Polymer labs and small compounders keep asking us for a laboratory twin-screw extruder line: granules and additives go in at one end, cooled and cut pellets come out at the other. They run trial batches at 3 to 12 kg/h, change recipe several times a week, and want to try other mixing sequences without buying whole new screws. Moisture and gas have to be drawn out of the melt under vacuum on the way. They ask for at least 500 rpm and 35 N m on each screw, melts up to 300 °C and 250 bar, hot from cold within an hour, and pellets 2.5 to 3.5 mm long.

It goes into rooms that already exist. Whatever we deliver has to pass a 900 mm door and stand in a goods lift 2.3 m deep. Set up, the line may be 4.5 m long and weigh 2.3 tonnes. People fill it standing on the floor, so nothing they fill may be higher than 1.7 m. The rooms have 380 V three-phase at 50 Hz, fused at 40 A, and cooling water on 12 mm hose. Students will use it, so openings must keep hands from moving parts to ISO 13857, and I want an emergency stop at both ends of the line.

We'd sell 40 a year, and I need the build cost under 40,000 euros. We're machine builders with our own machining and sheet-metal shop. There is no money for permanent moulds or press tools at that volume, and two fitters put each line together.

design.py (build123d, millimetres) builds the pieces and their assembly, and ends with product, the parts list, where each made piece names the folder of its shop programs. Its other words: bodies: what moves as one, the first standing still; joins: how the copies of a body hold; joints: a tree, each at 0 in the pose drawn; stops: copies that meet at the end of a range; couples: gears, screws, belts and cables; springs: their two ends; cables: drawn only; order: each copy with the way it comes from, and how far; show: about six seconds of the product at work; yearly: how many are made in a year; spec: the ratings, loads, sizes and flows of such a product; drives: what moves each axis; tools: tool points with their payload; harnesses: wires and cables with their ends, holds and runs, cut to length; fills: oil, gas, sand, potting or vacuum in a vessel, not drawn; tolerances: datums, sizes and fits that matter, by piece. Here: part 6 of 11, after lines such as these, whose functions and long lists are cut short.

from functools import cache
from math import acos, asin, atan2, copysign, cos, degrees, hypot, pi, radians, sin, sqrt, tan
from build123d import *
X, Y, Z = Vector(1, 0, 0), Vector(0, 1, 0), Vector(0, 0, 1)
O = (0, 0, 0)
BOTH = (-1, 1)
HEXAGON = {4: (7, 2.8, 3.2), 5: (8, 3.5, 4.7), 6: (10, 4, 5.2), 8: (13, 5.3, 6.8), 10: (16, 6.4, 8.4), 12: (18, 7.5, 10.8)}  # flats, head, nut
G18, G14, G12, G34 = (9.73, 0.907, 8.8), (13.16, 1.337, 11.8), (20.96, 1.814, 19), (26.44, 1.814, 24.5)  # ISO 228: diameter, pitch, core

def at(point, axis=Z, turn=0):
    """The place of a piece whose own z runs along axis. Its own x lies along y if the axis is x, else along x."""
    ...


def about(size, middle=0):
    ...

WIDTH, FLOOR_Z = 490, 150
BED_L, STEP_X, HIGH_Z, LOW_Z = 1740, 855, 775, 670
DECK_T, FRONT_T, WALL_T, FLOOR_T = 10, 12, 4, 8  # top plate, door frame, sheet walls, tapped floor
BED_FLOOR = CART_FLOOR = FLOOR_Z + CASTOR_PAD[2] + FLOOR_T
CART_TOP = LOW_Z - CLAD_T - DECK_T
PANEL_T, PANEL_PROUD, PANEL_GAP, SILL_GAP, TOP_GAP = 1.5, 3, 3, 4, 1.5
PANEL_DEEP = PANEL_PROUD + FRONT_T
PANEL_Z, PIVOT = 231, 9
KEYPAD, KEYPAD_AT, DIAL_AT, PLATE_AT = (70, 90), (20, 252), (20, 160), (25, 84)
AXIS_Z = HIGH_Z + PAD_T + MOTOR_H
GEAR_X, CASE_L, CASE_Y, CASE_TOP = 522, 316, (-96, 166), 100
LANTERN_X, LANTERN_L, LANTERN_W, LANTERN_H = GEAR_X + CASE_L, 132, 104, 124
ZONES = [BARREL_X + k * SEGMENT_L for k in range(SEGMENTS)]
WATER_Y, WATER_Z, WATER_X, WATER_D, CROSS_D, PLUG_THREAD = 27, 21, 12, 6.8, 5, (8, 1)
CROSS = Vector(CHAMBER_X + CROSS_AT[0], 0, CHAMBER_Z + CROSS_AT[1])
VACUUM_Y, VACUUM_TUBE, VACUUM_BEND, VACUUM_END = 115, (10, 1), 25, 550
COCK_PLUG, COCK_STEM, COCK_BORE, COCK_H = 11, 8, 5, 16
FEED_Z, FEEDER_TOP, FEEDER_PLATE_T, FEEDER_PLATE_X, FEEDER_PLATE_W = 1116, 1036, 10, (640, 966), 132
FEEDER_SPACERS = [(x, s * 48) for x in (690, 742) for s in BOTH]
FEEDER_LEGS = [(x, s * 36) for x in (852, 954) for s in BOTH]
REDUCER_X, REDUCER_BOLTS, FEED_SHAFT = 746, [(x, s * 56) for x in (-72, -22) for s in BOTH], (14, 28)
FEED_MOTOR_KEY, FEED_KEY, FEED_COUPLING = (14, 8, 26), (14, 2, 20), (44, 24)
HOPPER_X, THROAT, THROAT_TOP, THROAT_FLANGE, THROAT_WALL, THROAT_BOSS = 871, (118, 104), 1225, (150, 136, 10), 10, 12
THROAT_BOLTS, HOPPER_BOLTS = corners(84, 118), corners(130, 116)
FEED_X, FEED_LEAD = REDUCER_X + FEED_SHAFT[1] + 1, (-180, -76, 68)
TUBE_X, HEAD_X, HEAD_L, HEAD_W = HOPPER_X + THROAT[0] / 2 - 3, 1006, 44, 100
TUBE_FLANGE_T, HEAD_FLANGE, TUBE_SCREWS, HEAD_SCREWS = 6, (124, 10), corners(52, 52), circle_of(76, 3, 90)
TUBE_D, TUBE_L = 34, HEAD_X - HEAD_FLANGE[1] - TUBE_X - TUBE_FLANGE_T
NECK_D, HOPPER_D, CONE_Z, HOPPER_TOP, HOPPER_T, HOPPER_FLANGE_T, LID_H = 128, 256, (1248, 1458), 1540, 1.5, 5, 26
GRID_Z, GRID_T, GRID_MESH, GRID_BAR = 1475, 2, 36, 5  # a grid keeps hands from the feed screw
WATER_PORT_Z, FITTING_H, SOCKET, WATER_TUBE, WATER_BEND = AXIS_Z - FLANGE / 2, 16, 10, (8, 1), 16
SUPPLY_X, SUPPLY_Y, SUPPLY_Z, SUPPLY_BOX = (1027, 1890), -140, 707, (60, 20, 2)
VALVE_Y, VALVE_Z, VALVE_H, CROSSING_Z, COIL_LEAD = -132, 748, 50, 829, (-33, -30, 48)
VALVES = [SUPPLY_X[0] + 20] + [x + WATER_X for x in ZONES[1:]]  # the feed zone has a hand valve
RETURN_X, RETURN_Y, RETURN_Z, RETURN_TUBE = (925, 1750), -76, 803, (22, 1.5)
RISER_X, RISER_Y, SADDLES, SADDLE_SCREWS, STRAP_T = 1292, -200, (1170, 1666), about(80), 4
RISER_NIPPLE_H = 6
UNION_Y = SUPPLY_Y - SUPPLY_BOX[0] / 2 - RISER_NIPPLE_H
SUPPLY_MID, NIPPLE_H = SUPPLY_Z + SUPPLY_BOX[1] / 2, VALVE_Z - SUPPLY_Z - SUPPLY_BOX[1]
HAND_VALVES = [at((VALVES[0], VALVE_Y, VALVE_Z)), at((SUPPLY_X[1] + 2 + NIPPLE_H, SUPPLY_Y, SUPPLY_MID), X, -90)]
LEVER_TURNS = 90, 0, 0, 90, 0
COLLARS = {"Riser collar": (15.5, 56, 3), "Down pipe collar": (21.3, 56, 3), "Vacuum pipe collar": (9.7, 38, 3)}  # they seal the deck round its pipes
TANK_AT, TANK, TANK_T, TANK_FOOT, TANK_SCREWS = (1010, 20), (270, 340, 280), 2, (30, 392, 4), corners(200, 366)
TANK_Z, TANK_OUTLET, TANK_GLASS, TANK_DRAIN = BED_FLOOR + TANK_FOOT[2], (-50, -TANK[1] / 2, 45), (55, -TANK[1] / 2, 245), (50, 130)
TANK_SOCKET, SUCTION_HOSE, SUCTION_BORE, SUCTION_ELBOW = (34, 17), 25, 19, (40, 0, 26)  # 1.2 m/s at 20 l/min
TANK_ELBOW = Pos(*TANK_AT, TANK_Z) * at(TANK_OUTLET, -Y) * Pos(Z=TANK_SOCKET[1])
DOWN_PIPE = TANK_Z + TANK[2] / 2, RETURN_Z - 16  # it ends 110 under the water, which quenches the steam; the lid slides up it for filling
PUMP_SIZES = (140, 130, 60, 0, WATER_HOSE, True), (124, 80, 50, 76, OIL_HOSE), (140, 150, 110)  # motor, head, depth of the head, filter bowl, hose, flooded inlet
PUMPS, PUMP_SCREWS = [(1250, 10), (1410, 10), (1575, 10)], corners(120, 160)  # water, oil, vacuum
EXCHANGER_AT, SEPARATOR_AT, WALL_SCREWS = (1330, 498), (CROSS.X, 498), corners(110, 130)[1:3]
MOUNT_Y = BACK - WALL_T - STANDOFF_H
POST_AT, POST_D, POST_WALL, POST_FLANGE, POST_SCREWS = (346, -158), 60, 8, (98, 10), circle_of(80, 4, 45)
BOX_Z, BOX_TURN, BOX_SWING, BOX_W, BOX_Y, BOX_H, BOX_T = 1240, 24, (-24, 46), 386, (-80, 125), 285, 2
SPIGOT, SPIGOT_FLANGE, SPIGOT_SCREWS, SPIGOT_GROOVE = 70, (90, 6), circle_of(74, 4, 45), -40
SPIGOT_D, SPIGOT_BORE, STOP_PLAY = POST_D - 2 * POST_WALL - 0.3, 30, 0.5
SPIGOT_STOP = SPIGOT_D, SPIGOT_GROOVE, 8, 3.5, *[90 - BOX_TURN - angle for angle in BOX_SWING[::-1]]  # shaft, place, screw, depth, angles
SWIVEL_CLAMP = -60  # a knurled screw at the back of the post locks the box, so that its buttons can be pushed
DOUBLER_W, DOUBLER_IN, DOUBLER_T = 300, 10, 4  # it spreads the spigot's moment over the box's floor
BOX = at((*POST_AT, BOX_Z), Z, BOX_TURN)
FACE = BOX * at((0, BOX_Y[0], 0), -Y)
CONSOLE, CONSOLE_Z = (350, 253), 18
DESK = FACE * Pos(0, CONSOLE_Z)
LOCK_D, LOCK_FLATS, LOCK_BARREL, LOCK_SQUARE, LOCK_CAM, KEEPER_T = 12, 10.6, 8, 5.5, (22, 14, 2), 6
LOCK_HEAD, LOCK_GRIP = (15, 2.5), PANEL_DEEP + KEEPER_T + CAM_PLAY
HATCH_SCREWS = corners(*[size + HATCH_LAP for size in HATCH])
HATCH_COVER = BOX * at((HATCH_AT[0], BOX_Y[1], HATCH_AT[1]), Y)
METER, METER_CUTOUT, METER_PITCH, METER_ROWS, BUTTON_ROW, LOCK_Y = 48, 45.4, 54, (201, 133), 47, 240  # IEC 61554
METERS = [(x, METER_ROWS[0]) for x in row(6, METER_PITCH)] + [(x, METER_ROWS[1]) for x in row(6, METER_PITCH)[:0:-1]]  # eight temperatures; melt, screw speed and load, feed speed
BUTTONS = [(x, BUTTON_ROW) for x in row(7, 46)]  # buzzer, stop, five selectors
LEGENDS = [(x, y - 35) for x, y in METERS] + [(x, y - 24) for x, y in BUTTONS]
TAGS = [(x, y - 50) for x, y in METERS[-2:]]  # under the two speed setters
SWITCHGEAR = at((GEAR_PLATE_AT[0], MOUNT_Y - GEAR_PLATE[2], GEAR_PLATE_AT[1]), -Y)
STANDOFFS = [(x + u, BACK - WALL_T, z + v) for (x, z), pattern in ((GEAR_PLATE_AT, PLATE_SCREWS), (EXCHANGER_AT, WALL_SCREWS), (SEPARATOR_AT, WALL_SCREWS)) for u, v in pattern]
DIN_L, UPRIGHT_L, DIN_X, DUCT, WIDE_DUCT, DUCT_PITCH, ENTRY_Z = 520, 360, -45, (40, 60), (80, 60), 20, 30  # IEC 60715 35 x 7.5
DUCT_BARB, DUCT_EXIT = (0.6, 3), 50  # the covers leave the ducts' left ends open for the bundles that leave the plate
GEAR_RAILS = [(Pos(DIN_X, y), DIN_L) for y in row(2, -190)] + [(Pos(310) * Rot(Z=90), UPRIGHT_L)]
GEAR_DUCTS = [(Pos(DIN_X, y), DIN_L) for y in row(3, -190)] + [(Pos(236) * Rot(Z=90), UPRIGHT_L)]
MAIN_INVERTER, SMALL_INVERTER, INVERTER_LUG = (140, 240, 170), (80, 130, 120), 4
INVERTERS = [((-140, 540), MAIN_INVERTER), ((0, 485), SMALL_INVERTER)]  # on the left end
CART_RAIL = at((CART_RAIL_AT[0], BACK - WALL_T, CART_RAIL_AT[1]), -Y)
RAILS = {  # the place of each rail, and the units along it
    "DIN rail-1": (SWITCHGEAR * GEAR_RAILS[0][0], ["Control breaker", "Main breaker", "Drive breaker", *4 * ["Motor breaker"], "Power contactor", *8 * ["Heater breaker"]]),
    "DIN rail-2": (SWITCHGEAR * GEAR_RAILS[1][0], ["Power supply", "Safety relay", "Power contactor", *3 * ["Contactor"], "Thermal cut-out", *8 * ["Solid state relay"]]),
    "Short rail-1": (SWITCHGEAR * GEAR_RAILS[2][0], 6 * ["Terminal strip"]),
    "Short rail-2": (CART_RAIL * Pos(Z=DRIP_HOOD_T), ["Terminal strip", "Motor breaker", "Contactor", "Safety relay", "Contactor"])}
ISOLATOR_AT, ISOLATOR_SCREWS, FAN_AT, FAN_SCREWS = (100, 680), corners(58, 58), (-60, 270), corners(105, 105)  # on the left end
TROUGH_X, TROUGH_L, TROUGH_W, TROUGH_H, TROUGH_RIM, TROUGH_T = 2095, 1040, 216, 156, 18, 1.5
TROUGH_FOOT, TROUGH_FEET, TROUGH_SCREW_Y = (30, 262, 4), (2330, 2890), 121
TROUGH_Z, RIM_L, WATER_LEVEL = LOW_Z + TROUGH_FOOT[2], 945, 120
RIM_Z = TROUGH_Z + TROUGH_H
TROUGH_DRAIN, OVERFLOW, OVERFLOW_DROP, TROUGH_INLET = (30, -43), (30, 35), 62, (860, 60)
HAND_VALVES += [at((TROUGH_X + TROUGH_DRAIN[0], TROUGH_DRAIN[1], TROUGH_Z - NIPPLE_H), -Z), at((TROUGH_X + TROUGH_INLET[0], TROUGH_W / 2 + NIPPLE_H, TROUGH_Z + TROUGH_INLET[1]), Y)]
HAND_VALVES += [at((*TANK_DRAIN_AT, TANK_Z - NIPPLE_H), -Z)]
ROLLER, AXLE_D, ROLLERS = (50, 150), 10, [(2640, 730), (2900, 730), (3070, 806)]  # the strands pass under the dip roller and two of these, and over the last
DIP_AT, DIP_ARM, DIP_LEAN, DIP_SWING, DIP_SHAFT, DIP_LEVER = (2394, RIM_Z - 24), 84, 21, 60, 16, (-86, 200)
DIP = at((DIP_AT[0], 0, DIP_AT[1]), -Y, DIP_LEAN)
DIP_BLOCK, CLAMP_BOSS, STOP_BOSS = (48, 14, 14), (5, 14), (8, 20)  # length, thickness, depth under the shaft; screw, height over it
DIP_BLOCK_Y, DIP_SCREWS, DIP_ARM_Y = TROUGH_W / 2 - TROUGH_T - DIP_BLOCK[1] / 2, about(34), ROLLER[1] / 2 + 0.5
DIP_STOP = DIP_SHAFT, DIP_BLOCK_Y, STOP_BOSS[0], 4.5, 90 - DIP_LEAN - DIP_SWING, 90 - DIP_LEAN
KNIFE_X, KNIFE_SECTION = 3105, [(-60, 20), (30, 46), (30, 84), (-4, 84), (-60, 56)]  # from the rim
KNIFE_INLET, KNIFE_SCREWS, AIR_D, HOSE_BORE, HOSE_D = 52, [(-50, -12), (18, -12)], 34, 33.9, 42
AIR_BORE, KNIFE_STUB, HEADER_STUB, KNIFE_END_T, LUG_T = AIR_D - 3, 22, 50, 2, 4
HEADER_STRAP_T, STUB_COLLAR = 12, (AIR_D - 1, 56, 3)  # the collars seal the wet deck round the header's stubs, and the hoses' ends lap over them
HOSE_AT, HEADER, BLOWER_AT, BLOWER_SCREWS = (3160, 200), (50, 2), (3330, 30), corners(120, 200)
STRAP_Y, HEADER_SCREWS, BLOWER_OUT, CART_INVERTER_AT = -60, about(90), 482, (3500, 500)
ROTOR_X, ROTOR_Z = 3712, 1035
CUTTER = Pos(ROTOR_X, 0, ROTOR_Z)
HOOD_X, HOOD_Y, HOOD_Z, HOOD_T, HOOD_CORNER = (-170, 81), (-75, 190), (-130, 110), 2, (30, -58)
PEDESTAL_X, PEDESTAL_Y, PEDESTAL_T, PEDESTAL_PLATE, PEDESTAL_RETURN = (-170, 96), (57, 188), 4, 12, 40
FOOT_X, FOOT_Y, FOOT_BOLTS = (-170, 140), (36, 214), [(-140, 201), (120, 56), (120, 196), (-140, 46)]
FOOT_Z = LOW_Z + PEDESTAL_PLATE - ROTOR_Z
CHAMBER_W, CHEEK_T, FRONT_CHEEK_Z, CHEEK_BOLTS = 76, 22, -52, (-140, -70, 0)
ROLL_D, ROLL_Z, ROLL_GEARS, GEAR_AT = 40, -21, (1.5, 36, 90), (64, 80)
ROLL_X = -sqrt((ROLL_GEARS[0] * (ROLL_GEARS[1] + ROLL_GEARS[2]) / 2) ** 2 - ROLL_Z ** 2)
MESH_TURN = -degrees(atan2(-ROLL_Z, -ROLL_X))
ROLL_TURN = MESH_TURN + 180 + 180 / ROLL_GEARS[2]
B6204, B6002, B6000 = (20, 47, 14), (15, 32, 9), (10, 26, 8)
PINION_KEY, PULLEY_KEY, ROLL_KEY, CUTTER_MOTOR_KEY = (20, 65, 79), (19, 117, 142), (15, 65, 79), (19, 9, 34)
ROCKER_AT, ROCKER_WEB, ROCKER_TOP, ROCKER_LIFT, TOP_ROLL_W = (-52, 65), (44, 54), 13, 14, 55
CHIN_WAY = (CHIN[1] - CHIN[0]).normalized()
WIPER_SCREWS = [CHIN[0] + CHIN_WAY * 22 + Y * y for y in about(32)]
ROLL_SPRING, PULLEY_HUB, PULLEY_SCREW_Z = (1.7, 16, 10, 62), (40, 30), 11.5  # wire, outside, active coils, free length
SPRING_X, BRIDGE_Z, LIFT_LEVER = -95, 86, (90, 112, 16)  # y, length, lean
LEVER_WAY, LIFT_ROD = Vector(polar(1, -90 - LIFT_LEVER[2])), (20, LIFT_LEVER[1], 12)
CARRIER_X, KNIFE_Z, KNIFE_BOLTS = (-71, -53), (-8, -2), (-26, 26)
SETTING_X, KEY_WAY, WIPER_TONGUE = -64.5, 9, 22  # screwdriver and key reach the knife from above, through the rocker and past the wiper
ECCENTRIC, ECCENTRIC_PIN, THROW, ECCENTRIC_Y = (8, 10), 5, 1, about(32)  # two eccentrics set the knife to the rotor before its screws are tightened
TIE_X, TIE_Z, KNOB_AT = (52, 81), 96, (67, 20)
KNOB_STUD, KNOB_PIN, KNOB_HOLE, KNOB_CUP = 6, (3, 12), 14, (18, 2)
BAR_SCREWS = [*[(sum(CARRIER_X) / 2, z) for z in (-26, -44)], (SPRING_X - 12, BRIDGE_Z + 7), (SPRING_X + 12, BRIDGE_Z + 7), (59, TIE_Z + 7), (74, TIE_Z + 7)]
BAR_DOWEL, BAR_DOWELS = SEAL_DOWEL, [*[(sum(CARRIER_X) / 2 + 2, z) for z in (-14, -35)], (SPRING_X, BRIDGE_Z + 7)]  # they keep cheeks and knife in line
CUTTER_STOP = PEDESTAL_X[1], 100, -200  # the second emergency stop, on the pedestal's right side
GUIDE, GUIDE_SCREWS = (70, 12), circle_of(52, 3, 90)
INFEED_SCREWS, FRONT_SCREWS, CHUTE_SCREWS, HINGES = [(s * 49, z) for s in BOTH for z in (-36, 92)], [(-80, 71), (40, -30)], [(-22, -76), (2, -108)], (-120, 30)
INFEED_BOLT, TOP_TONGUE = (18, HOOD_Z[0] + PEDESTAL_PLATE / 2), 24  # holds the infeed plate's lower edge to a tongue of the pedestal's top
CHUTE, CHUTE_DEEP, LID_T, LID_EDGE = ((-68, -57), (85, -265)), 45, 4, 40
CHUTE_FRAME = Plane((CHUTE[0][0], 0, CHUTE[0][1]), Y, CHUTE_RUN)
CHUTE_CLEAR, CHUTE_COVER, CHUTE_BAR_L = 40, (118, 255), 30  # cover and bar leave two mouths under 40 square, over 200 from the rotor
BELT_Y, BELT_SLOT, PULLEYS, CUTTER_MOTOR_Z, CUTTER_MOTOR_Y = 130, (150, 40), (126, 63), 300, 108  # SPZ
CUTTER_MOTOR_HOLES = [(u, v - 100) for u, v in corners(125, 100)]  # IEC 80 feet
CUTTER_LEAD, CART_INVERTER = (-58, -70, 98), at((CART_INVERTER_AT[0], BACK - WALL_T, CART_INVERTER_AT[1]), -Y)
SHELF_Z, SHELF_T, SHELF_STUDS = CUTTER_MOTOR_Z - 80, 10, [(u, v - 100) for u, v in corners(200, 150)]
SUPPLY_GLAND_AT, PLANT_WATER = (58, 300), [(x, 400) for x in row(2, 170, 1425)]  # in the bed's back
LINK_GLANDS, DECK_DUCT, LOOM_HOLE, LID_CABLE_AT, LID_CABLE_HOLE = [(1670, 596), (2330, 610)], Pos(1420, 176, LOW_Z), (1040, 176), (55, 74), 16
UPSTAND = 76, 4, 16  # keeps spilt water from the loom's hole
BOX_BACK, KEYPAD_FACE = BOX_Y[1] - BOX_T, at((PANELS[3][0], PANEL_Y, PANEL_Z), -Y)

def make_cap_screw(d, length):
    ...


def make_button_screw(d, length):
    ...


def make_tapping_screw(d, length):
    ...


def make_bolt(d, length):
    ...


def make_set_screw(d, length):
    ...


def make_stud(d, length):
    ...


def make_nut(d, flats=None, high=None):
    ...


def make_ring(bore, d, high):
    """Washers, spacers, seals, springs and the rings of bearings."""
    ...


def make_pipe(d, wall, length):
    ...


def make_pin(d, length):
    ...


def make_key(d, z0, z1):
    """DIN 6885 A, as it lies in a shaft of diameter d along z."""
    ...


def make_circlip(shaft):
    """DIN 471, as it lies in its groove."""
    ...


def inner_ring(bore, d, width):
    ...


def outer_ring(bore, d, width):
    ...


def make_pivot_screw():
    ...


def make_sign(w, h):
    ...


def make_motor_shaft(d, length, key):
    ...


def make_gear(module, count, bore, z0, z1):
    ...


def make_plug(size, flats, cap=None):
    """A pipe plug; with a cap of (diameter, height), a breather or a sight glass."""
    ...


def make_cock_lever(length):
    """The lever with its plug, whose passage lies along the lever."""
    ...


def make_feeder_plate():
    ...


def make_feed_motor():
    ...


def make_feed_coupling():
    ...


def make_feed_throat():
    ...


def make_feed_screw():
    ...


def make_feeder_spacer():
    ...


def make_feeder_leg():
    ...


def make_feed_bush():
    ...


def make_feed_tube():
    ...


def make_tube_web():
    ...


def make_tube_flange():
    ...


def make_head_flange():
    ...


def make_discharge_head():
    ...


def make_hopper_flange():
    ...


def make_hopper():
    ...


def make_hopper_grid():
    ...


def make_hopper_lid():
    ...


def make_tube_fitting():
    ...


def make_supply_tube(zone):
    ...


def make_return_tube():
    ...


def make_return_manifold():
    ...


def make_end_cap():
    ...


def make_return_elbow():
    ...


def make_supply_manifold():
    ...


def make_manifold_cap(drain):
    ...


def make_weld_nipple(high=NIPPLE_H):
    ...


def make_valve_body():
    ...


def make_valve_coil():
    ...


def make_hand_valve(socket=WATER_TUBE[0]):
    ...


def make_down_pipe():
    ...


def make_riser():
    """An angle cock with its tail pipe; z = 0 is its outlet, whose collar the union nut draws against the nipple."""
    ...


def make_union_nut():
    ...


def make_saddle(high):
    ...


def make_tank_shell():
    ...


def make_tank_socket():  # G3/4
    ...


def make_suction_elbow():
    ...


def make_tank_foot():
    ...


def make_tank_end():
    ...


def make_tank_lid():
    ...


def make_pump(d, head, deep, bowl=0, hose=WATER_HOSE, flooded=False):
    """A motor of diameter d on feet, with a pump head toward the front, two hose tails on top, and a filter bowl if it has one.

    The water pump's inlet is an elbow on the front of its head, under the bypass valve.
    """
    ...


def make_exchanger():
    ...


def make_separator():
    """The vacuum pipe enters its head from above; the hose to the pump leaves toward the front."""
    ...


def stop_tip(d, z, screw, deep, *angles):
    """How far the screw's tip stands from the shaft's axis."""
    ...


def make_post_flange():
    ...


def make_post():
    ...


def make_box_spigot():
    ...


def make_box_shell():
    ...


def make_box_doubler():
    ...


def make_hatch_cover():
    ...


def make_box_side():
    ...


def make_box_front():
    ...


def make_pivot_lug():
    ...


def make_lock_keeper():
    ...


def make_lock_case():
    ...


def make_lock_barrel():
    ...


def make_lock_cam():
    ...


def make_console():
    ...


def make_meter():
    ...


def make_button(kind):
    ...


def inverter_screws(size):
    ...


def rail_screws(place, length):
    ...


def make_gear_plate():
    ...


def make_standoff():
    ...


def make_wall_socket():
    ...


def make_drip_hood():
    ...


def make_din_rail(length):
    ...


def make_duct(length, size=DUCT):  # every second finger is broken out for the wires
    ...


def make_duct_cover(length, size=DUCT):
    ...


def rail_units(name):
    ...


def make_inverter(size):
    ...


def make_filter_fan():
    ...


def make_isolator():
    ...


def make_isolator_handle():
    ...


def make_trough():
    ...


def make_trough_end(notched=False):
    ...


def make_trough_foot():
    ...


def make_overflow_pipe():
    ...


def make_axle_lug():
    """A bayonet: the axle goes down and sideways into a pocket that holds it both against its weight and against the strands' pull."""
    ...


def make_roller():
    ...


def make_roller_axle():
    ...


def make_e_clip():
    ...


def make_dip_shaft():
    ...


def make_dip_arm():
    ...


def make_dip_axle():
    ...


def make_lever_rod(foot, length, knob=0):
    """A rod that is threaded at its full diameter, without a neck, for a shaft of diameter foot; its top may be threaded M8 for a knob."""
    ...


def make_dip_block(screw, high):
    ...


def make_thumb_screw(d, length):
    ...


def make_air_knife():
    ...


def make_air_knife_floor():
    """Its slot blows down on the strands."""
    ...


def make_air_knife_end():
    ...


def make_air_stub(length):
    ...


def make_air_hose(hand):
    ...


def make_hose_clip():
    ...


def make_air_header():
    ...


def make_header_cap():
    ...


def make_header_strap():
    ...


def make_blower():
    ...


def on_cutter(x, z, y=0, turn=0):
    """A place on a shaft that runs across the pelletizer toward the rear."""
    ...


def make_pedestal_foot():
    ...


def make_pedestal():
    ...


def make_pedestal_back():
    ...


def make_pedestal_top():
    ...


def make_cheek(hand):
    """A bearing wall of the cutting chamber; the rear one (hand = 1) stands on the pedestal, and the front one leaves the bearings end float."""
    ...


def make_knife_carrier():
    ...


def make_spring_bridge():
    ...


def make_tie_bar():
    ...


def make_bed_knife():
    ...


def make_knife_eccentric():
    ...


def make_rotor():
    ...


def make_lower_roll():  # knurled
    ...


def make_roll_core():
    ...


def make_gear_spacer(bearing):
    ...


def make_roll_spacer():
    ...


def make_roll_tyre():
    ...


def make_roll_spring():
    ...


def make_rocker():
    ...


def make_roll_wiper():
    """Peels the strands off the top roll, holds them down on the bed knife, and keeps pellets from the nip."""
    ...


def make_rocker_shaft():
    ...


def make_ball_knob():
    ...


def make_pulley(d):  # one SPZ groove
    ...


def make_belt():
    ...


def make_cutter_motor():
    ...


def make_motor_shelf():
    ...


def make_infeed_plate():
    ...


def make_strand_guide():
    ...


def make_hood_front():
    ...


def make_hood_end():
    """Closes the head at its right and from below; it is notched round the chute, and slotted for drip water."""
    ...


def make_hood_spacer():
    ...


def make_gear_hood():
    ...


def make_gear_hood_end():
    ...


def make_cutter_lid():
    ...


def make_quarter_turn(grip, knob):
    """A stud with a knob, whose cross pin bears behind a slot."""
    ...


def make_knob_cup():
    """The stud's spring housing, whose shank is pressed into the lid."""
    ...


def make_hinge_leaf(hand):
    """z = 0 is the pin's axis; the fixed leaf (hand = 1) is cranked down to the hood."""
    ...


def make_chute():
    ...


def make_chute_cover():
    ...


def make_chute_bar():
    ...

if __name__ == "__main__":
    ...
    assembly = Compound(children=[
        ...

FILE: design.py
        *[Pos(x, y, AXIS_Z + CASE_TOP) * make_feeder_spacer() for x, y in FEEDER_SPACERS],  # Feeder spacer
        *[Pos(x, y, AXIS_Z + LANTERN_H / 2) * make_feeder_leg() for x, y in FEEDER_LEGS],  # Feeder leg
        Pos(HOPPER_X, 0, FEEDER_TOP) * make_feeder_plate(),  # Feeder plate-1
        *[Pos(x, y, FEEDER_TOP - 6.5) * make_cap_screw(6, 25) for x, y in FEEDER_SPACERS],  # Cap screw
        *[Pos(x, y, FEEDER_TOP - 6.5) * make_cap_screw(6, 60) for x, y in FEEDER_LEGS],  # Leg screw
        Pos(REDUCER_X, 0, FEED_Z) * make_feed_motor(),  # Feed motor-1
        at((REDUCER_X, 0, FEED_Z), X, 90) * make_motor_shaft(*FEED_SHAFT, FEED_MOTOR_KEY),  # Feed motor shaft-1
        *[at((x, 0, FEED_Z), X, 90) * make_key(*FEED_KEY) for x in (REDUCER_X + FEED_MOTOR_KEY[1] - FEED_KEY[1], FEED_X)],  # Feed key
        *[Pos(REDUCER_X + x, y, FEEDER_TOP + 8) * make_bolt(6, 16) for x, y in REDUCER_BOLTS],  # Fixing bolt
        *[at((HOPPER_X + x, y, FEEDER_TOP + 8)) * make_bolt(6, 16) for x, y in THROAT_BOLTS],  # Fixing bolt
        at((FEED_X - 0.5, 0, FEED_Z), X, 90) * make_feed_coupling(),  # Feed coupling-1
        *[Pos(FEED_X - 0.5 + s * FEED_COUPLING[1] / 2, 0, FEED_Z + FEED_SHAFT[0] / 2 + 14) * make_set_screw(6, 12) for s in BOTH],  # Small set screw
        Pos(HOPPER_X, 0, FEED_Z) * make_feed_throat(),  # Feed throat-1
        at((HOPPER_X - THROAT[0] / 2 - THROAT_BOSS, 0, FEED_Z), X) * make_feed_bush(),  # Feed bush-1
        at((FEED_X, 0, FEED_Z), X, 90) * make_feed_screw(),  # Feed screw-1
        at((TUBE_X, 0, FEED_Z), X) * make_tube_flange(),  # Tube flange-1
        at((TUBE_X + TUBE_FLANGE_T, 0, FEED_Z), X) * make_feed_tube(),  # Feed tube-1
        Pos(TUBE_X + TUBE_FLANGE_T + TUBE_L / 2, 0, FEED_Z - TUBE_D / 2 - 44) * make_tube_web(),  # Tube web-1
        at((HEAD_X - HEAD_FLANGE[1], 0, FEED_Z), X) * make_head_flange(),  # Head flange-1
        *[at((TUBE_X + TUBE_FLANGE_T, y, FEED_Z + z), X) * make_cap_screw(5, 16) for y, z in TUBE_SCREWS],  # Flange screw
        Pos(HEAD_X, 0, FEED_Z) * make_discharge_head(),  # Discharge head-1
        *[at((HEAD_X - HEAD_FLANGE[1], y, FEED_Z + z), -X) * make_cap_screw(5, 20) for y, z in HEAD_SCREWS],  # Head screw
        Pos(HOPPER_X, 0, THROAT_TOP) * make_hopper_flange(),  # Hopper flange-1
        Pos(HOPPER_X, 0, THROAT_TOP + HOPPER_FLANGE_T) * make_hopper(),  # Hopper-1
        Pos(HOPPER_X, 0, GRID_Z) * make_hopper_grid(),  # Hopper grid-1
        *[Pos(HOPPER_X + x, y, THROAT_TOP + HOPPER_FLANGE_T) * make_bolt(6, 16) for x, y in HOPPER_BOLTS],  # Fixing bolt
        at((HOPPER_X, 0, HOPPER_TOP), -Z) * make_hopper_lid(),  # Hopper lid-1
        *[at((x + WATER_X, s * WATER_Y, WATER_PORT_Z), -Z) * make_tube_fitting() for x in ZONES for s in BOTH],  # Tube fitting
        *[Pos(x + WATER_X, 0, RETURN_Z) * make_return_tube() for x in ZONES],  # Return tube
        at((RETURN_X[0], RETURN_Y, RETURN_Z), X) * make_return_manifold(),  # Return manifold-1
        at((RETURN_X[1], RETURN_Y, RETURN_Z), X) * make_end_cap(),  # Return cap-1
        Pos(RETURN_X[0] - 16, RETURN_Y, RETURN_Z) * make_return_elbow(),  # Return elbow-1
        Pos(RETURN_X[0] - 16, RETURN_Y, DOWN_PIPE[0]) * make_down_pipe(),  # Down pipe-1
        Pos(ZONES[0] + WATER_X, 0, CROSSING_Z) * make_supply_tube(0),  # Feed zone tube-1
        *[Pos(x, 0, CROSSING_Z) * make_supply_tube(1) for x in VALVES[1:]],  # Supply tube
        Pos(SUPPLY_X[0], SUPPLY_Y, SUPPLY_Z) * make_supply_manifold(),  # Supply manifold-1
        at((SUPPLY_X[0], SUPPLY_Y, SUPPLY_MID), -X) * make_manifold_cap(False),  # Manifold cap-1
        at((SUPPLY_X[1], SUPPLY_Y, SUPPLY_MID), X) * make_manifold_cap(True),  # Manifold drain cap-1
        *[Pos(x, VALVE_Y, SUPPLY_Z + SUPPLY_BOX[1]) * make_weld_nipple() for x in VALVES],  # Weld nipple
        at((RISER_X, SUPPLY_Y - SUPPLY_BOX[0] / 2, SUPPLY_MID), -Y) * make_weld_nipple(RISER_NIPPLE_H),  # Riser nipple-1
        at((SUPPLY_X[1] + 2, SUPPLY_Y, SUPPLY_MID), X) * make_weld_nipple(),  # Weld nipple-8
        *[Pos(*TANK_AT, TANK_Z) * at(mouth, -Y) * make_tank_socket() for mouth in (TANK_OUTLET, TANK_GLASS)],  # Tank socket
        Pos(*TANK_AT, TANK_Z) * at(TANK_GLASS, -Y) * Pos(Z=TANK_SOCKET[1]) * make_plug(G34, 32, (26, 2)),  # Sight glass-2
        TANK_ELBOW * make_suction_elbow(),  # Tank elbow-1
        *[Pos(x, VALVE_Y, VALVE_Z) * make_valve_body() for x in VALVES[1:]],  # Solenoid valve
        *[Pos(x, VALVE_Y, VALVE_Z) * make_valve_coil() for x in VALVES[1:]],  # Valve coil
        *[place * make_hand_valve() for place in HAND_VALVES],  # Hand valve
        *[place * at((0, -COCK_H, 24), -Y, turn) * make_cock_lever(40) for place, turn in zip(HAND_VALVES, LEVER_TURNS)],  # Valve lever
        Pos(RISER_X, RISER_Y, SUPPLY_MID) * make_riser(),  # Supply riser-1
        at((RISER_X, UNION_Y, SUPPLY_MID), -Y) * make_union_nut(),  # Riser nut-1
        Pos(RISER_X, RISER_Y, LOW_Z) * make_ring(*COLLARS["Riser collar"]),  # Riser collar-1
        Pos(RETURN_X[0] - 16, RETURN_Y, LOW_Z) * make_ring(*COLLARS["Down pipe collar"]),  # Down pipe collar-1
        Pos(CROSS.X, VACUUM_Y, LOW_Z) * make_ring(*COLLARS["Vacuum pipe collar"]),  # Vacuum pipe collar-1
        *[Pos(x, SUPPLY_Y, LOW_Z) * make_saddle(SUPPLY_Z - LOW_Z) for x in SADDLES],  # Manifold saddle
        *[Pos(x, SUPPLY_Y, SUPPLY_Z + SUPPLY_BOX[1]) * make_saddle(STRAP_T) for x in SADDLES],  # Manifold strap
        *[Pos(x, SUPPLY_Y + y, SUPPLY_Z + SUPPLY_BOX[1] + 4) * make_cap_screw(6, 70) for x in SADDLES for y in SADDLE_SCREWS],  # Saddle screw
        Pos(*TANK_AT, TANK_Z) * make_tank_shell(),  # Tank shell-1
        *[Pos(TANK_AT[0] + u, TANK_AT[1], BED_FLOOR) * make_tank_foot() for u, v in TANK_SCREWS[::2]],  # Tank foot
        *[Pos(TANK_AT[0] + s * (TANK[0] - TANK_T) / 2, TANK_AT[1], TANK_Z) * make_tank_end() for s in BOTH],  # Tank end
        Pos(*TANK_AT, TANK_Z + TANK[2]) * make_tank_lid(),  # Tank lid-1
        Pos(*PUMPS[0], BED_FLOOR) * make_pump(*PUMP_SIZES[0]),  # Water pump-1
        Pos(*PUMPS[1], BED_FLOOR) * make_pump(*PUMP_SIZES[1]),  # Oil pump-1
        Pos(*PUMPS[2], BED_FLOOR) * make_pump(*PUMP_SIZES[2]),  # Vacuum pump-1
        *[Pos(x + u, y + v, BED_FLOOR + 6) * make_bolt(8, 20) for x, y in PUMPS for u, v in PUMP_SCREWS],  # Mounting bolt
        at((EXCHANGER_AT[0], MOUNT_Y, EXCHANGER_AT[1]), -Y) * make_exchanger(),  # Heat exchanger-1
        at((SEPARATOR_AT[0], MOUNT_Y, SEPARATOR_AT[1]), -Y) * make_separator(),  # Vacuum separator-1
        *[at((x + u, MOUNT_Y - 6, z + v), -Y) * make_bolt(8, 20) for x, z in (EXCHANGER_AT, SEPARATOR_AT) for u, v in WALL_SCREWS],  # Mounting bolt
        Pos(*POST_AT, HIGH_Z) * make_post_flange(),  # Post flange-1
        Pos(*POST_AT, HIGH_Z + POST_FLANGE[1]) * make_post(),  # Post-1
        *[Pos(POST_AT[0] + u, POST_AT[1] + v, HIGH_Z + POST_FLANGE[1]) * make_cap_screw(6, 25) for u, v in POST_SCREWS],  # Cap screw
        at((POST_AT[0], POST_AT[1] + stop_tip(*SPIGOT_STOP) + 12, BOX_Z + SPIGOT_GROOVE), Y) * make_set_screw(8, 12),  # Set screw-3
        at((POST_AT[0], POST_AT[1] + SPIGOT_D / 2 + 12, BOX_Z + SWIVEL_CLAMP), Y) * make_thumb_screw(8, 12),  # Swivel clamp screw-1
        BOX * make_box_spigot(),  # Box spigot-1
        BOX * make_box_shell(),  # Box shell-1
        *[BOX * Pos(s * (BOX_W - BOX_T) / 2) * make_box_side() for s in BOTH],  # Box side
        FACE * make_box_front(),  # Box front-1
        BOX * Pos(Z=BOX_T) * make_box_doubler(),  # Box doubler-1
        *[BOX * Pos(u, v, BOX_T + DOUBLER_T) * make_button_screw(5, 12) for u, v in SPIGOT_SCREWS],  # Button screw
        *[DESK * at((s * (CONSOLE[0] / 2 + PANEL_GAP), PIVOT, -PIVOT), X * -s) * make_pivot_lug() for s in BOTH],  # Pivot lug
        *[DESK * at((s * (CONSOLE[0] / 2 + PANEL_GAP), PIVOT, -PIVOT), X * -s) * make_pivot_screw() for s in BOTH],  # Pivot screw
        DESK * Pos(Z=-PANEL_DEEP) * make_lock_keeper(),  # Lock keeper-1
        DESK * make_console(),  # Console-1
        DESK * Pos(0, LOCK_Y) * make_lock_case(),  # Lock case-1
        DESK * Pos(0, LOCK_Y) * make_lock_barrel(),  # Lock barrel-1
        DESK * at((0, LOCK_Y, -PANEL_T), -Z) * make_nut(LOCK_D, 15, 3),  # Lock nut-1
        DESK * Pos(0, LOCK_Y, -LOCK_GRIP) * make_lock_cam(),  # Lock cam-1
        DESK * at((0, LOCK_Y, -LOCK_GRIP - LOCK_CAM[2]), -Z) * make_button_screw(4, 6),  # Short screw-7
        HATCH_COVER * make_hatch_cover(),  # Hatch cover-1
        *[HATCH_COVER * Pos(u, v, PANEL_T) * make_tapping_screw(2.9, 9.5) for u, v in HATCH_SCREWS],  # Tapping screw
        *[DESK * Pos(p) * make_meter() for p in METERS[:8]],  # Temperature controller
        DESK * Pos(METERS[8]) * make_meter(),  # Panel meter-1
        *[DESK * Pos(p) * make_meter() for p in METERS[9:]],  # Speed setter
        DESK * Pos(BUTTONS[0]) * make_button("buzzer"),  # Buzzer-1
        DESK * Pos(BUTTONS[1]) * make_button("stop"),  # Stop button-1
        *[DESK * Pos(p) * make_button("selector") for p in BUTTONS[2:]],  # Selector
        *[DESK * at((*p, -PANEL_T), -Z) * make_nut(22, 27, 5) for p in BUTTONS],  # Button nut
        *[DESK * Pos(p) * make_sign(44, 10) for p in LEGENDS],  # Legend plate
        *[DESK * Pos(p) * make_sign(24, 8) for p in TAGS],  # Speed tag
        KEYPAD_FACE * Pos(DIAL_AT) * make_button("dial"),  # Speed dial-1
        KEYPAD_FACE * at((*DIAL_AT, -PANEL_T), -Z) * make_nut(22, 27, 5),  # Button nut-8
        SWITCHGEAR * make_gear_plate(),  # Switchgear plate-1
        *[at(foot, -Y) * make_standoff() for foot in STANDOFFS],  # Plate standoff
        *[at((x, MOUNT_Y, z), Y) * make_wall_socket() for x, z in PLANT_WATER],  # Wall socket
        CART_RAIL * make_drip_hood(),  # Drip hood-1
        *[SWITCHGEAR * place * make_din_rail(length) for place, length in GEAR_RAILS[:2]],  # DIN rail
        *[place * make_din_rail(UPRIGHT_L) for place, _ in list(RAILS.values())[2:]],  # Short rail
        *[SWITCHGEAR * place * make_duct(length) for place, length in GEAR_DUCTS[:3]],  # Wiring duct
        DECK_DUCT * make_duct(DIN_L, WIDE_DUCT),  # Deck duct-1
        DECK_DUCT * Pos(Z=WIDE_DUCT[1]) * make_duct_cover(DIN_L, WIDE_DUCT),  # Deck duct cover-1
        Pos(*LOOM_HOLE, LOW_Z) * make_pipe(*UPSTAND),  # Loom upstand-1
        SWITCHGEAR * GEAR_DUCTS[3][0] * make_duct(UPRIGHT_L),  # Short duct-1
        *[SWITCHGEAR * place * Pos(DUCT_EXIT / 2 - 1, 0, DUCT[1]) * make_duct_cover(length - DUCT_EXIT) for place, length in GEAR_DUCTS[:3]],  # Duct cover
        SWITCHGEAR * GEAR_DUCTS[3][0] * Pos(Z=DUCT[1]) * make_duct_cover(UPRIGHT_L),  # Short duct cover-1
        *[SWITCHGEAR * screw * make_button_screw(4, 8) for fitted in GEAR_RAILS + GEAR_DUCTS for screw in rail_screws(*fitted)],  # Cover screw
        at((WALL_T, *INVERTERS[0][0]), X) * make_inverter(MAIN_INVERTER),  # Main inverter-1
        at((WALL_T, *INVERTERS[1][0]), X) * make_inverter(SMALL_INVERTER),  # Small inverter-1
        *[at((WALL_T, *place), X) * Pos(u, v, INVERTER_LUG) * make_button_screw(4, 8) for place, size in INVERTERS for u, v in inverter_screws(size)],  # Cover screw
        *[screw * make_button_screw(4, 8) for screw in rail_screws(RAILS["Short rail-2"][0], UPRIGHT_L) + rail_screws(DECK_DUCT, DIN_L)],  # Cover screw
        *rail_units("Control breaker"),  # Control breaker
        *rail_units("Drive breaker"),  # Drive breaker
        *rail_units("Power contactor"),  # Power contactor
        *rail_units("Thermal cut-out"),  # Thermal cut-out
        *rail_units("Main breaker"),  # Main breaker
        *rail_units("Motor breaker"),  # Motor breaker
        *rail_units("Heater breaker"),  # Heater breaker
        *rail_units("Power supply"),  # Power supply
        *rail_units("Contactor"),  # Contactor
        *rail_units("Safety relay"),  # Safety relay
        *rail_units("Terminal strip"),  # Terminal strip
        *rail_units("Solid state relay"),  # Solid state relay
        at((0, *FAN_AT), -X) * make_filter_fan(),  # Filter fan-1
        at((0, *ISOLATOR_AT), -X) * make_isolator(),  # Isolator-1
        at((0, *ISOLATOR_AT), -X) * make_isolator_handle(),  # Isolator handle-1
        *[at((-6, y + u, z + v), -X) * make_button_screw(4, 16) for (y, z), pattern in ((FAN_AT, FAN_SCREWS), (ISOLATOR_AT, ISOLATOR_SCREWS)) for u, v in pattern],  # Long button screw
        Pos(TROUGH_X, 0, TROUGH_Z) * make_trough(),  # Trough-1
        Pos(TROUGH_X, 0, TROUGH_Z) * make_trough_end(True),  # Trough inlet end-1
        Pos(TROUGH_X + TROUGH_L - TROUGH_T, 0, TROUGH_Z) * make_trough_end(),  # Trough end-1
        *[Pos(x, 0, LOW_Z) * make_trough_foot() for x in TROUGH_FEET],  # Trough foot
        *[Pos(x, s * TROUGH_SCREW_Y, TROUGH_Z) * make_bolt(6, 16) for s in BOTH for x in TROUGH_FEET],  # Fixing bolt
        *[place * Pos(Z=-NIPPLE_H) * make_weld_nipple() for place in HAND_VALVES[2:]],  # Weld nipple
        Pos(TROUGH_X + OVERFLOW[0], OVERFLOW[1], TROUGH_Z - OVERFLOW_DROP) * make_overflow_pipe(),  # Overflow pipe-1
        *[at((x, y, z), -Y) * make_axle_lug() for x, z in ROLLERS for y in (4 + TROUGH_T - TROUGH_W / 2, TROUGH_W / 2 - TROUGH_T)],  # Axle lug
        *[at((x, 0, z), -Y) * make_roller_axle() for x, z in ROLLERS],  # Roller axle
        *[at((x, s * (ROLLER[1] / 2 + 0.3), z), Y * s) * make_e_clip() for x, z in ROLLERS for s in BOTH],  # Roller clip
        *[at((x, 0, z), -Y) * make_roller() for x, z in ROLLERS],  # Guide roller
        DIP * Pos(0, -DIP_ARM) * make_roller(),  # Guide roller-4
        DIP * make_dip_shaft(),  # Dip shaft-1
        *[DIP * Pos(Z=z) * make_dip_arm() for z in (DIP_ARM_Y, -DIP_ARM_Y - LUG_T)],  # Dip arm
        DIP * Pos(0, -DIP_ARM) * make_dip_axle(),  # Dip axle-1
        *[DIP * at((0, -DIP_ARM, -s * (DIP_ARM_Y + LUG_T)), Z * -s) * make_button_screw(5, 12) for s in BOTH],  # Button screw
        DIP * at((0, 0, -DIP_LEVER[0]), Y) * make_lever_rod(DIP_SHAFT, DIP_LEVER[1]),  # Dip lever-1
        Pos(DIP_AT[0], -DIP_BLOCK_Y, DIP_AT[1]) * make_dip_block(*STOP_BOSS),  # Dip stop block-1
        Pos(DIP_AT[0], DIP_BLOCK_Y, DIP_AT[1]) * make_dip_block(*CLAMP_BOSS),  # Dip block-1
        *[at((DIP_AT[0] + x, s * TROUGH_W / 2, DIP_AT[1]), Y * s) * make_button_screw(5, 12) for s in BOTH for x in DIP_SCREWS],  # Button screw
        Pos(DIP_AT[0], -DIP_BLOCK_Y, DIP_AT[1] + stop_tip(*DIP_STOP) + 12) * make_set_screw(8, 12),  # Set screw-4
        Pos(DIP_AT[0], DIP_BLOCK_Y, DIP_AT[1] + (DIP_SHAFT - 0.06) / 2 + 20) * make_thumb_screw(5, 20),  # Knurled screw-3
        Pos(KNIFE_X, 0, RIM_Z) * make_air_knife(),  # Air knife-1

        Pos(KNIFE_X, 0, RIM_Z) * make_air_knife_floor(),  # Air knife floor-1
        *[Pos(KNIFE_X, s * (TROUGH_W / 2 + 1), RIM_Z) * make_air_knife_end() for s in BOTH],  # Air knife end
        *[at((KNIFE_X, s * (TROUGH_W / 2 + 2), RIM_Z + KNIFE_INLET), Y * s) * make_air_stub(KNIFE_STUB) for s in BOTH],  # Air knife stub
        *[at((KNIFE_X + x, s * (TROUGH_W / 2 + 2), RIM_Z + z), Y * s) * make_button_screw(5, 12) for s in BOTH for x, z in KNIFE_SCREWS],  # Button screw
        Pos(KNIFE_X, 0, RIM_Z + KNIFE_INLET) * make_air_hose(-1),  # Front air hose-1
        Pos(KNIFE_X, 0, RIM_Z + KNIFE_INLET) * make_air_hose(1),  # Rear air hose-1
        Pos(HOSE_AT[0], BLOWER_AT[1], BLOWER_OUT - 25) * make_ring(HOSE_BORE, HOSE_D, 115),  # Blower hose-1
        *[at((KNIFE_X, s * (TROUGH_W / 2 + 8), RIM_Z + KNIFE_INLET), Y * s) * make_hose_clip() for s in BOTH],  # Hose clip
        *[Pos(HOSE_AT[0], s * HOSE_AT[1], LOW_Z + 8) * make_hose_clip() for s in BOTH],  # Hose clip
        *[Pos(HOSE_AT[0], BLOWER_AT[1], BLOWER_OUT + z) * make_hose_clip() for z in (-18, 74)],  # Hose clip
        Pos(HOSE_AT[0], 0, CART_TOP - HEADER_STRAP_T) * make_air_header(),  # Air header-1
        *[at((HOSE_AT[0], s * (HOSE_AT[1] + 22), CART_TOP - HEADER_STRAP_T - HEADER[0] / 2), Y * s) * make_header_cap() for s in BOTH],  # Header cap
        *[Pos(HOSE_AT[0], s * HOSE_AT[1], CART_TOP - HEADER_STRAP_T) * make_air_stub(HEADER_STUB) for s in BOTH],  # Header stub
        at((HOSE_AT[0], BLOWER_AT[1], CART_TOP - HEADER_STRAP_T - HEADER[0]), -Z) * make_air_stub(HEADER_STUB),  # Header stub-3
        *[Pos(HOSE_AT[0], s * HOSE_AT[1], LOW_Z) * make_ring(*STUB_COLLAR) for s in BOTH],  # Stub collar
        Pos(HOSE_AT[0], STRAP_Y, CART_TOP) * make_header_strap(),  # Header strap-1
        Pos(*BLOWER_AT, CART_FLOOR) * make_blower(),  # Blower-1
        *[Pos(BLOWER_AT[0] + u, BLOWER_AT[1] + v, CART_FLOOR + 6) * make_bolt(8, 20) for u, v in BLOWER_SCREWS],  # Mounting bolt
        Pos(ROTOR_X, 0, LOW_Z) * make_pedestal_foot(),  # Pedestal foot-1
        CUTTER * Pos(Z=FOOT_Z) * make_pedestal(),  # Pedestal-1
        CUTTER * Pos(Z=FOOT_Z) * make_pedestal_back(),  # Pedestal back-1
        CUTTER * Pos(Z=HOOD_Z[0]) * make_pedestal_top(),  # Pedestal top-1
        CUTTER * at(CUTTER_STOP, X) * make_button("stop"),  # Stop button-2
        CUTTER * at(CUTTER_STOP, -X) * Pos(Z=PEDESTAL_T) * make_nut(22, 27, 5),  # Button nut-9
        *[CUTTER * Pos(x, y, FOOT_Z) * make_cap_screw(8, 25) for x, y in FOOT_BOLTS],  # Foot screw
        *[CUTTER * at((x, (CHAMBER_W + CHEEK_T) / 2, HOOD_Z[0]), -Z) * make_cap_screw(8, 25) for x in CHEEK_BOLTS],  # Foot screw
        CUTTER * make_cheek(1),  # Rear cheek-1
        CUTTER * make_cheek(-1),  # Front cheek-1
        CUTTER * make_knife_carrier(),  # Knife carrier-1
        CUTTER * make_spring_bridge(),  # Spring bridge-1
        CUTTER * make_tie_bar(),  # Tie bar-1
        *[CUTTER * at((x, s * (CHAMBER_W / 2 + CHEEK_T - 7), z), Y * s) * make_cap_screw(6, 25) for s in BOTH for x, z in BAR_SCREWS],  # Cap screw
        *[on_cutter(x, z, (s * CHAMBER_W - BAR_DOWEL[1]) / 2) * make_pin(*BAR_DOWEL) for x, z in BAR_DOWELS for s in BOTH],  # Dowel
        CUTTER * make_bed_knife(),  # Bed knife-1
        *[CUTTER * Pos(SETTING_X, y, KNIFE_Z[0]) * make_knife_eccentric() for y in ECCENTRIC_Y],  # Knife eccentric
        *[CUTTER * Pos(SETTING_X, y, KNIFE_Z[1]) * make_cap_screw(5, 16) for y in KNIFE_BOLTS],  # Flange screw
        on_cutter(0, 0, 0, MESH_TURN) * make_rotor(),  # Rotor-1
        *[on_cutter(0, 0, y) * inner_ring(*B6204) for y in (-CHAMBER_W / 2 - B6204[2], CHAMBER_W / 2)],  # Rotor bearing inner
        *[on_cutter(0, 0, y) * outer_ring(*B6204) for y in (-CHAMBER_W / 2 - B6204[2], CHAMBER_W / 2)],  # Rotor bearing outer
        on_cutter(0, 0, 0, MESH_TURN) * make_key(*PINION_KEY),  # Pinion key-1
        on_cutter(0, 0, 0, MESH_TURN) * make_gear(*ROLL_GEARS[:2], B6204[0], *GEAR_AT),  # Rotor pinion-1
        on_cutter(0, 0, CHAMBER_W / 2 + B6204[2]) * make_gear_spacer(B6204),  # Pinion spacer-1
        on_cutter(0, 0, GEAR_AT[1]) * make_circlip(B6204[0]),  # Gear circlip-3
        on_cutter(0, 0, 0, MESH_TURN) * make_key(*PULLEY_KEY),  # Shaft key-2
        on_cutter(0, 0, BELT_Y, MESH_TURN) * make_pulley(PULLEYS[0]),  # Rotor pulley-1
        on_cutter(0, 0, BELT_Y, MESH_TURN) * at((0, PULLEY_KEY[0] / 2 + 10, PULLEY_SCREW_Z), Y) * make_set_screw(4, 10),  # Pulley screw-1
        on_cutter(ROLL_X, ROLL_Z, 0, ROLL_TURN) * make_lower_roll(),  # Lower roll-1
        *[on_cutter(ROLL_X, ROLL_Z, y) * inner_ring(*B6002) for y in (-CHAMBER_W / 2 - B6002[2], CHAMBER_W / 2)],  # Roll bearing inner
        *[on_cutter(ROLL_X, ROLL_Z, y) * outer_ring(*B6002) for y in (-CHAMBER_W / 2 - B6002[2], CHAMBER_W / 2)],  # Roll bearing outer
        on_cutter(ROLL_X, ROLL_Z, 0, ROLL_TURN) * make_key(*ROLL_KEY),  # Roll key-1
        on_cutter(ROLL_X, ROLL_Z, 0, ROLL_TURN) * make_gear(ROLL_GEARS[0], ROLL_GEARS[2], B6002[0], *GEAR_AT),  # Roll gear-1
        on_cutter(ROLL_X, ROLL_Z, CHAMBER_W / 2 + B6002[2]) * make_gear_spacer(B6002),  # Roll gear spacer-1
        on_cutter(ROLL_X, ROLL_Z, GEAR_AT[1]) * make_circlip(B6002[0]),  # Roll circlip-1
        CUTTER * make_rocker(),  # Rocker-1
        CUTTER * make_roll_wiper(),  # Roll wiper-1
        *[CUTTER * at(p, Y.cross(CHIN_WAY)) * Pos(Z=TROUGH_T) * make_button_screw(4, 8) for p in WIPER_SCREWS],  # Cover screw
        on_cutter(*ROCKER_AT) * make_rocker_shaft(),  # Rocker shaft-1
        CUTTER * Pos(ROCKER_AT[0], 0, ROCKER_AT[1] + ROCKER_TOP + 4) * make_set_screw(6, 12),  # Small set screw-3
        on_cutter(*ROCKER_AT, LIFT_LEVER[0], -LIFT_LEVER[2]) * at(O, -Y) * make_lever_rod(*LIFT_ROD),  # Lift lever-1
        on_cutter(*ROCKER_AT, LIFT_LEVER[0], -LIFT_LEVER[2]) * at((0, 12 - LIFT_LEVER[1], 0), -Y) * make_ball_knob(),  # Ball knob-1
        on_cutter(ROLL_X, ROLL_Z + ROLL_D, -37.5) * make_pin(B6000[0], 75),  # Top roll pin-1
        *[on_cutter(ROLL_X, ROLL_Z + ROLL_D, y) * make_ring(B6000[0] + 0.1, 14, 1) for y in (-TOP_ROLL_W / 2 - 1, TOP_ROLL_W / 2)],  # Top roll shim
        *[on_cutter(ROLL_X, ROLL_Z + ROLL_D, y) * inner_ring(*B6000) for y in (-TOP_ROLL_W / 2, TOP_ROLL_W / 2 - B6000[2])],  # Top bearing inner
        *[on_cutter(ROLL_X, ROLL_Z + ROLL_D, y) * outer_ring(*B6000) for y in (-TOP_ROLL_W / 2, TOP_ROLL_W / 2 - B6000[2])],  # Top bearing outer
        on_cutter(ROLL_X, ROLL_Z + ROLL_D, B6000[2] - TOP_ROLL_W / 2) * make_roll_spacer(),  # Top roll spacer-1
        on_cutter(ROLL_X, ROLL_Z + ROLL_D) * make_roll_core(),  # Top roll core-1
        on_cutter(ROLL_X, ROLL_Z + ROLL_D, -TOP_ROLL_W / 2) * make_roll_tyre(),  # Top roll tyre-1
        CUTTER * Pos(SPRING_X, 0, ROCKER_WEB[1] - 2) * make_roll_spring(),  # Roll spring-1
        CUTTER * Pos(SPRING_X, 20, BRIDGE_Z + 14) * make_bolt(6, 35),  # Long cap screw-3
        CUTTER * at((0, BELT_Y, 0), -Y) * make_belt(),  # Belt-1
        Pos(ROTOR_X, CUTTER_MOTOR_Y, CUTTER_MOTOR_Z) * make_cutter_motor(),  # Cutter motor-1
        at((ROTOR_X, CUTTER_MOTOR_Y, CUTTER_MOTOR_Z), Y) * make_motor_shaft(CUTTER_MOTOR_KEY[0], 40, CUTTER_MOTOR_KEY),  # Cutter motor shaft-1
        at((ROTOR_X, CUTTER_MOTOR_Y, CUTTER_MOTOR_Z), Y) * Pos(Z=CUTTER_MOTOR_KEY[1] - PULLEY_KEY[1]) * make_key(*PULLEY_KEY),  # Shaft key-3
        at((ROTOR_X, BELT_Y, CUTTER_MOTOR_Z), Y) * make_pulley(PULLEYS[1]),  # Motor pulley-1
        at((ROTOR_X, BELT_Y, CUTTER_MOTOR_Z), Y) * at((0, PULLEY_KEY[0] / 2 + 10, PULLEY_SCREW_Z), Y) * make_set_screw(4, 10),  # Pulley screw-2
        Pos(ROTOR_X, CUTTER_MOTOR_Y, SHELF_Z) * make_motor_shelf(),  # Motor shelf-1
        *[Pos(ROTOR_X + x, CUTTER_MOTOR_Y + y, SHELF_Z + 10) * make_bolt(8, 20) for x, y in CUTTER_MOTOR_HOLES],  # Mounting bolt
        *[Pos(ROTOR_X + x, CUTTER_MOTOR_Y + y, FLOOR_Z + 90) * make_stud(10, 90) for x, y in SHELF_STUDS],  # Shelf stud
        *[Pos(ROTOR_X + x, CUTTER_MOTOR_Y + y, z) * make_nut(10) for z in (SHELF_Z - SHELF_T - HEXAGON[10][2], SHELF_Z) for x, y in SHELF_STUDS],  # Shelf nut
        CART_INVERTER * make_inverter(SMALL_INVERTER),  # Small inverter-2
        *[CART_INVERTER * Pos(u, v, INVERTER_LUG) * make_button_screw(4, 8) for u, v in inverter_screws(SMALL_INVERTER)],  # Cover screw
        CUTTER * make_chute(),  # Chute-1
        CUTTER * CHUTE_FRAME.location * at((0, TROUGH_T + CHUTE_CLEAR, sum(CHUTE_COVER) / 2), Y) * make_chute_cover(),  # Chute cover-1
        CUTTER * CHUTE_FRAME.location * at((-TROUGH_T / 2, TROUGH_T + CHUTE_CLEAR / 2, CHUTE_COVER[1] - CHUTE_BAR_L / 2), X) * make_chute_bar(),  # Chute bar-1
        *[CUTTER * at((x, CHAMBER_W / 2 - TROUGH_T, z), -Y) * make_button_screw(5, 8) for x, z in CHUTE_SCREWS],  # Chute screw
        CUTTER * Pos(HOOD_X[0]) * make_infeed_plate(),  # Infeed plate-1
        CUTTER * at((HOOD_X[0] - HOOD_T, 0, 0), X) * make_strand_guide(),  # Strand guide-1
        *[CUTTER * at((HOOD_X[0], y, z), X) * make_button_screw(5, 12) for y, z in GUIDE_SCREWS],  # Button screw
        *[CUTTER * at((HOOD_X[0] - HOOD_T, y, z), -X) * make_button_screw(5, 12) for y, z in INFEED_SCREWS],  # Button screw
        CUTTER * at((HOOD_X[0] - HOOD_T, *INFEED_BOLT), -X) * make_bolt(6, 16),  # Fixing bolt-17
        *[CUTTER * at((x, HOOD_Y[1], HOOD_Z[0] + PEDESTAL_PLATE / 2), Y) * make_button_screw(5, 12) for x in HINGES],  # Button screw
        CUTTER * Pos(0, HOOD_Y[0]) * make_hood_front(),  # Hood front-1
        CUTTER * make_hood_end(),  # Hood end-1
        *[on_cutter(x, z, HOOD_Y[0] + HOOD_T) * make_hood_spacer() for x, z in FRONT_SCREWS],  # Hood spacer
        *[CUTTER * at((x, HOOD_Y[0], z), -Y) * make_cap_screw(5, 25) for x, z in FRONT_SCREWS],  # Hood front screw
        CUTTER * make_gear_hood(),  # Gear hood-1
        CUTTER * Pos(HOOD_X[1]) * make_gear_hood_end(),  # Gear hood end-1
        CUTTER * Pos(Z=HOOD_Z[1]) * make_cutter_lid(),  # Cutter lid-1
        CUTTER * Pos(*KNOB_AT, HOOD_Z[1] + LID_T) * make_knob_cup(),  # Lid knob cup-1
        CUTTER * Pos(*KNOB_AT, HOOD_Z[1] + LID_T + KNOB_CUP[1]) * make_quarter_turn(HOOD_Z[1] + LID_T + KNOB_CUP[1] - TIE_Z, 54),  # Lid knob-1
        *[CUTTER * Pos(x, LID_EDGE, HOOD_Z[1] + LID_T + 4) * make_hinge_leaf(1) for x in HINGES],  # Fixed leaf
        *[CUTTER * Pos(x, LID_EDGE, HOOD_Z[1] + LID_T + 4) * make_hinge_leaf(-1) for x in HINGES],  # Lid leaf
        *[CUTTER * Pos(x + u, LID_EDGE + 13, HOOD_Z[1] + HOOD_T + 2) * make_button_screw(4, 12) for x in HINGES for u in about(24)],  # Hinge screw
        *[CUTTER * Pos(x + u, LID_EDGE - 13, HOOD_Z[1] + LID_T + 2) * make_button_screw(4, 6) for x in HINGES for u in about(24)],  # Short screw
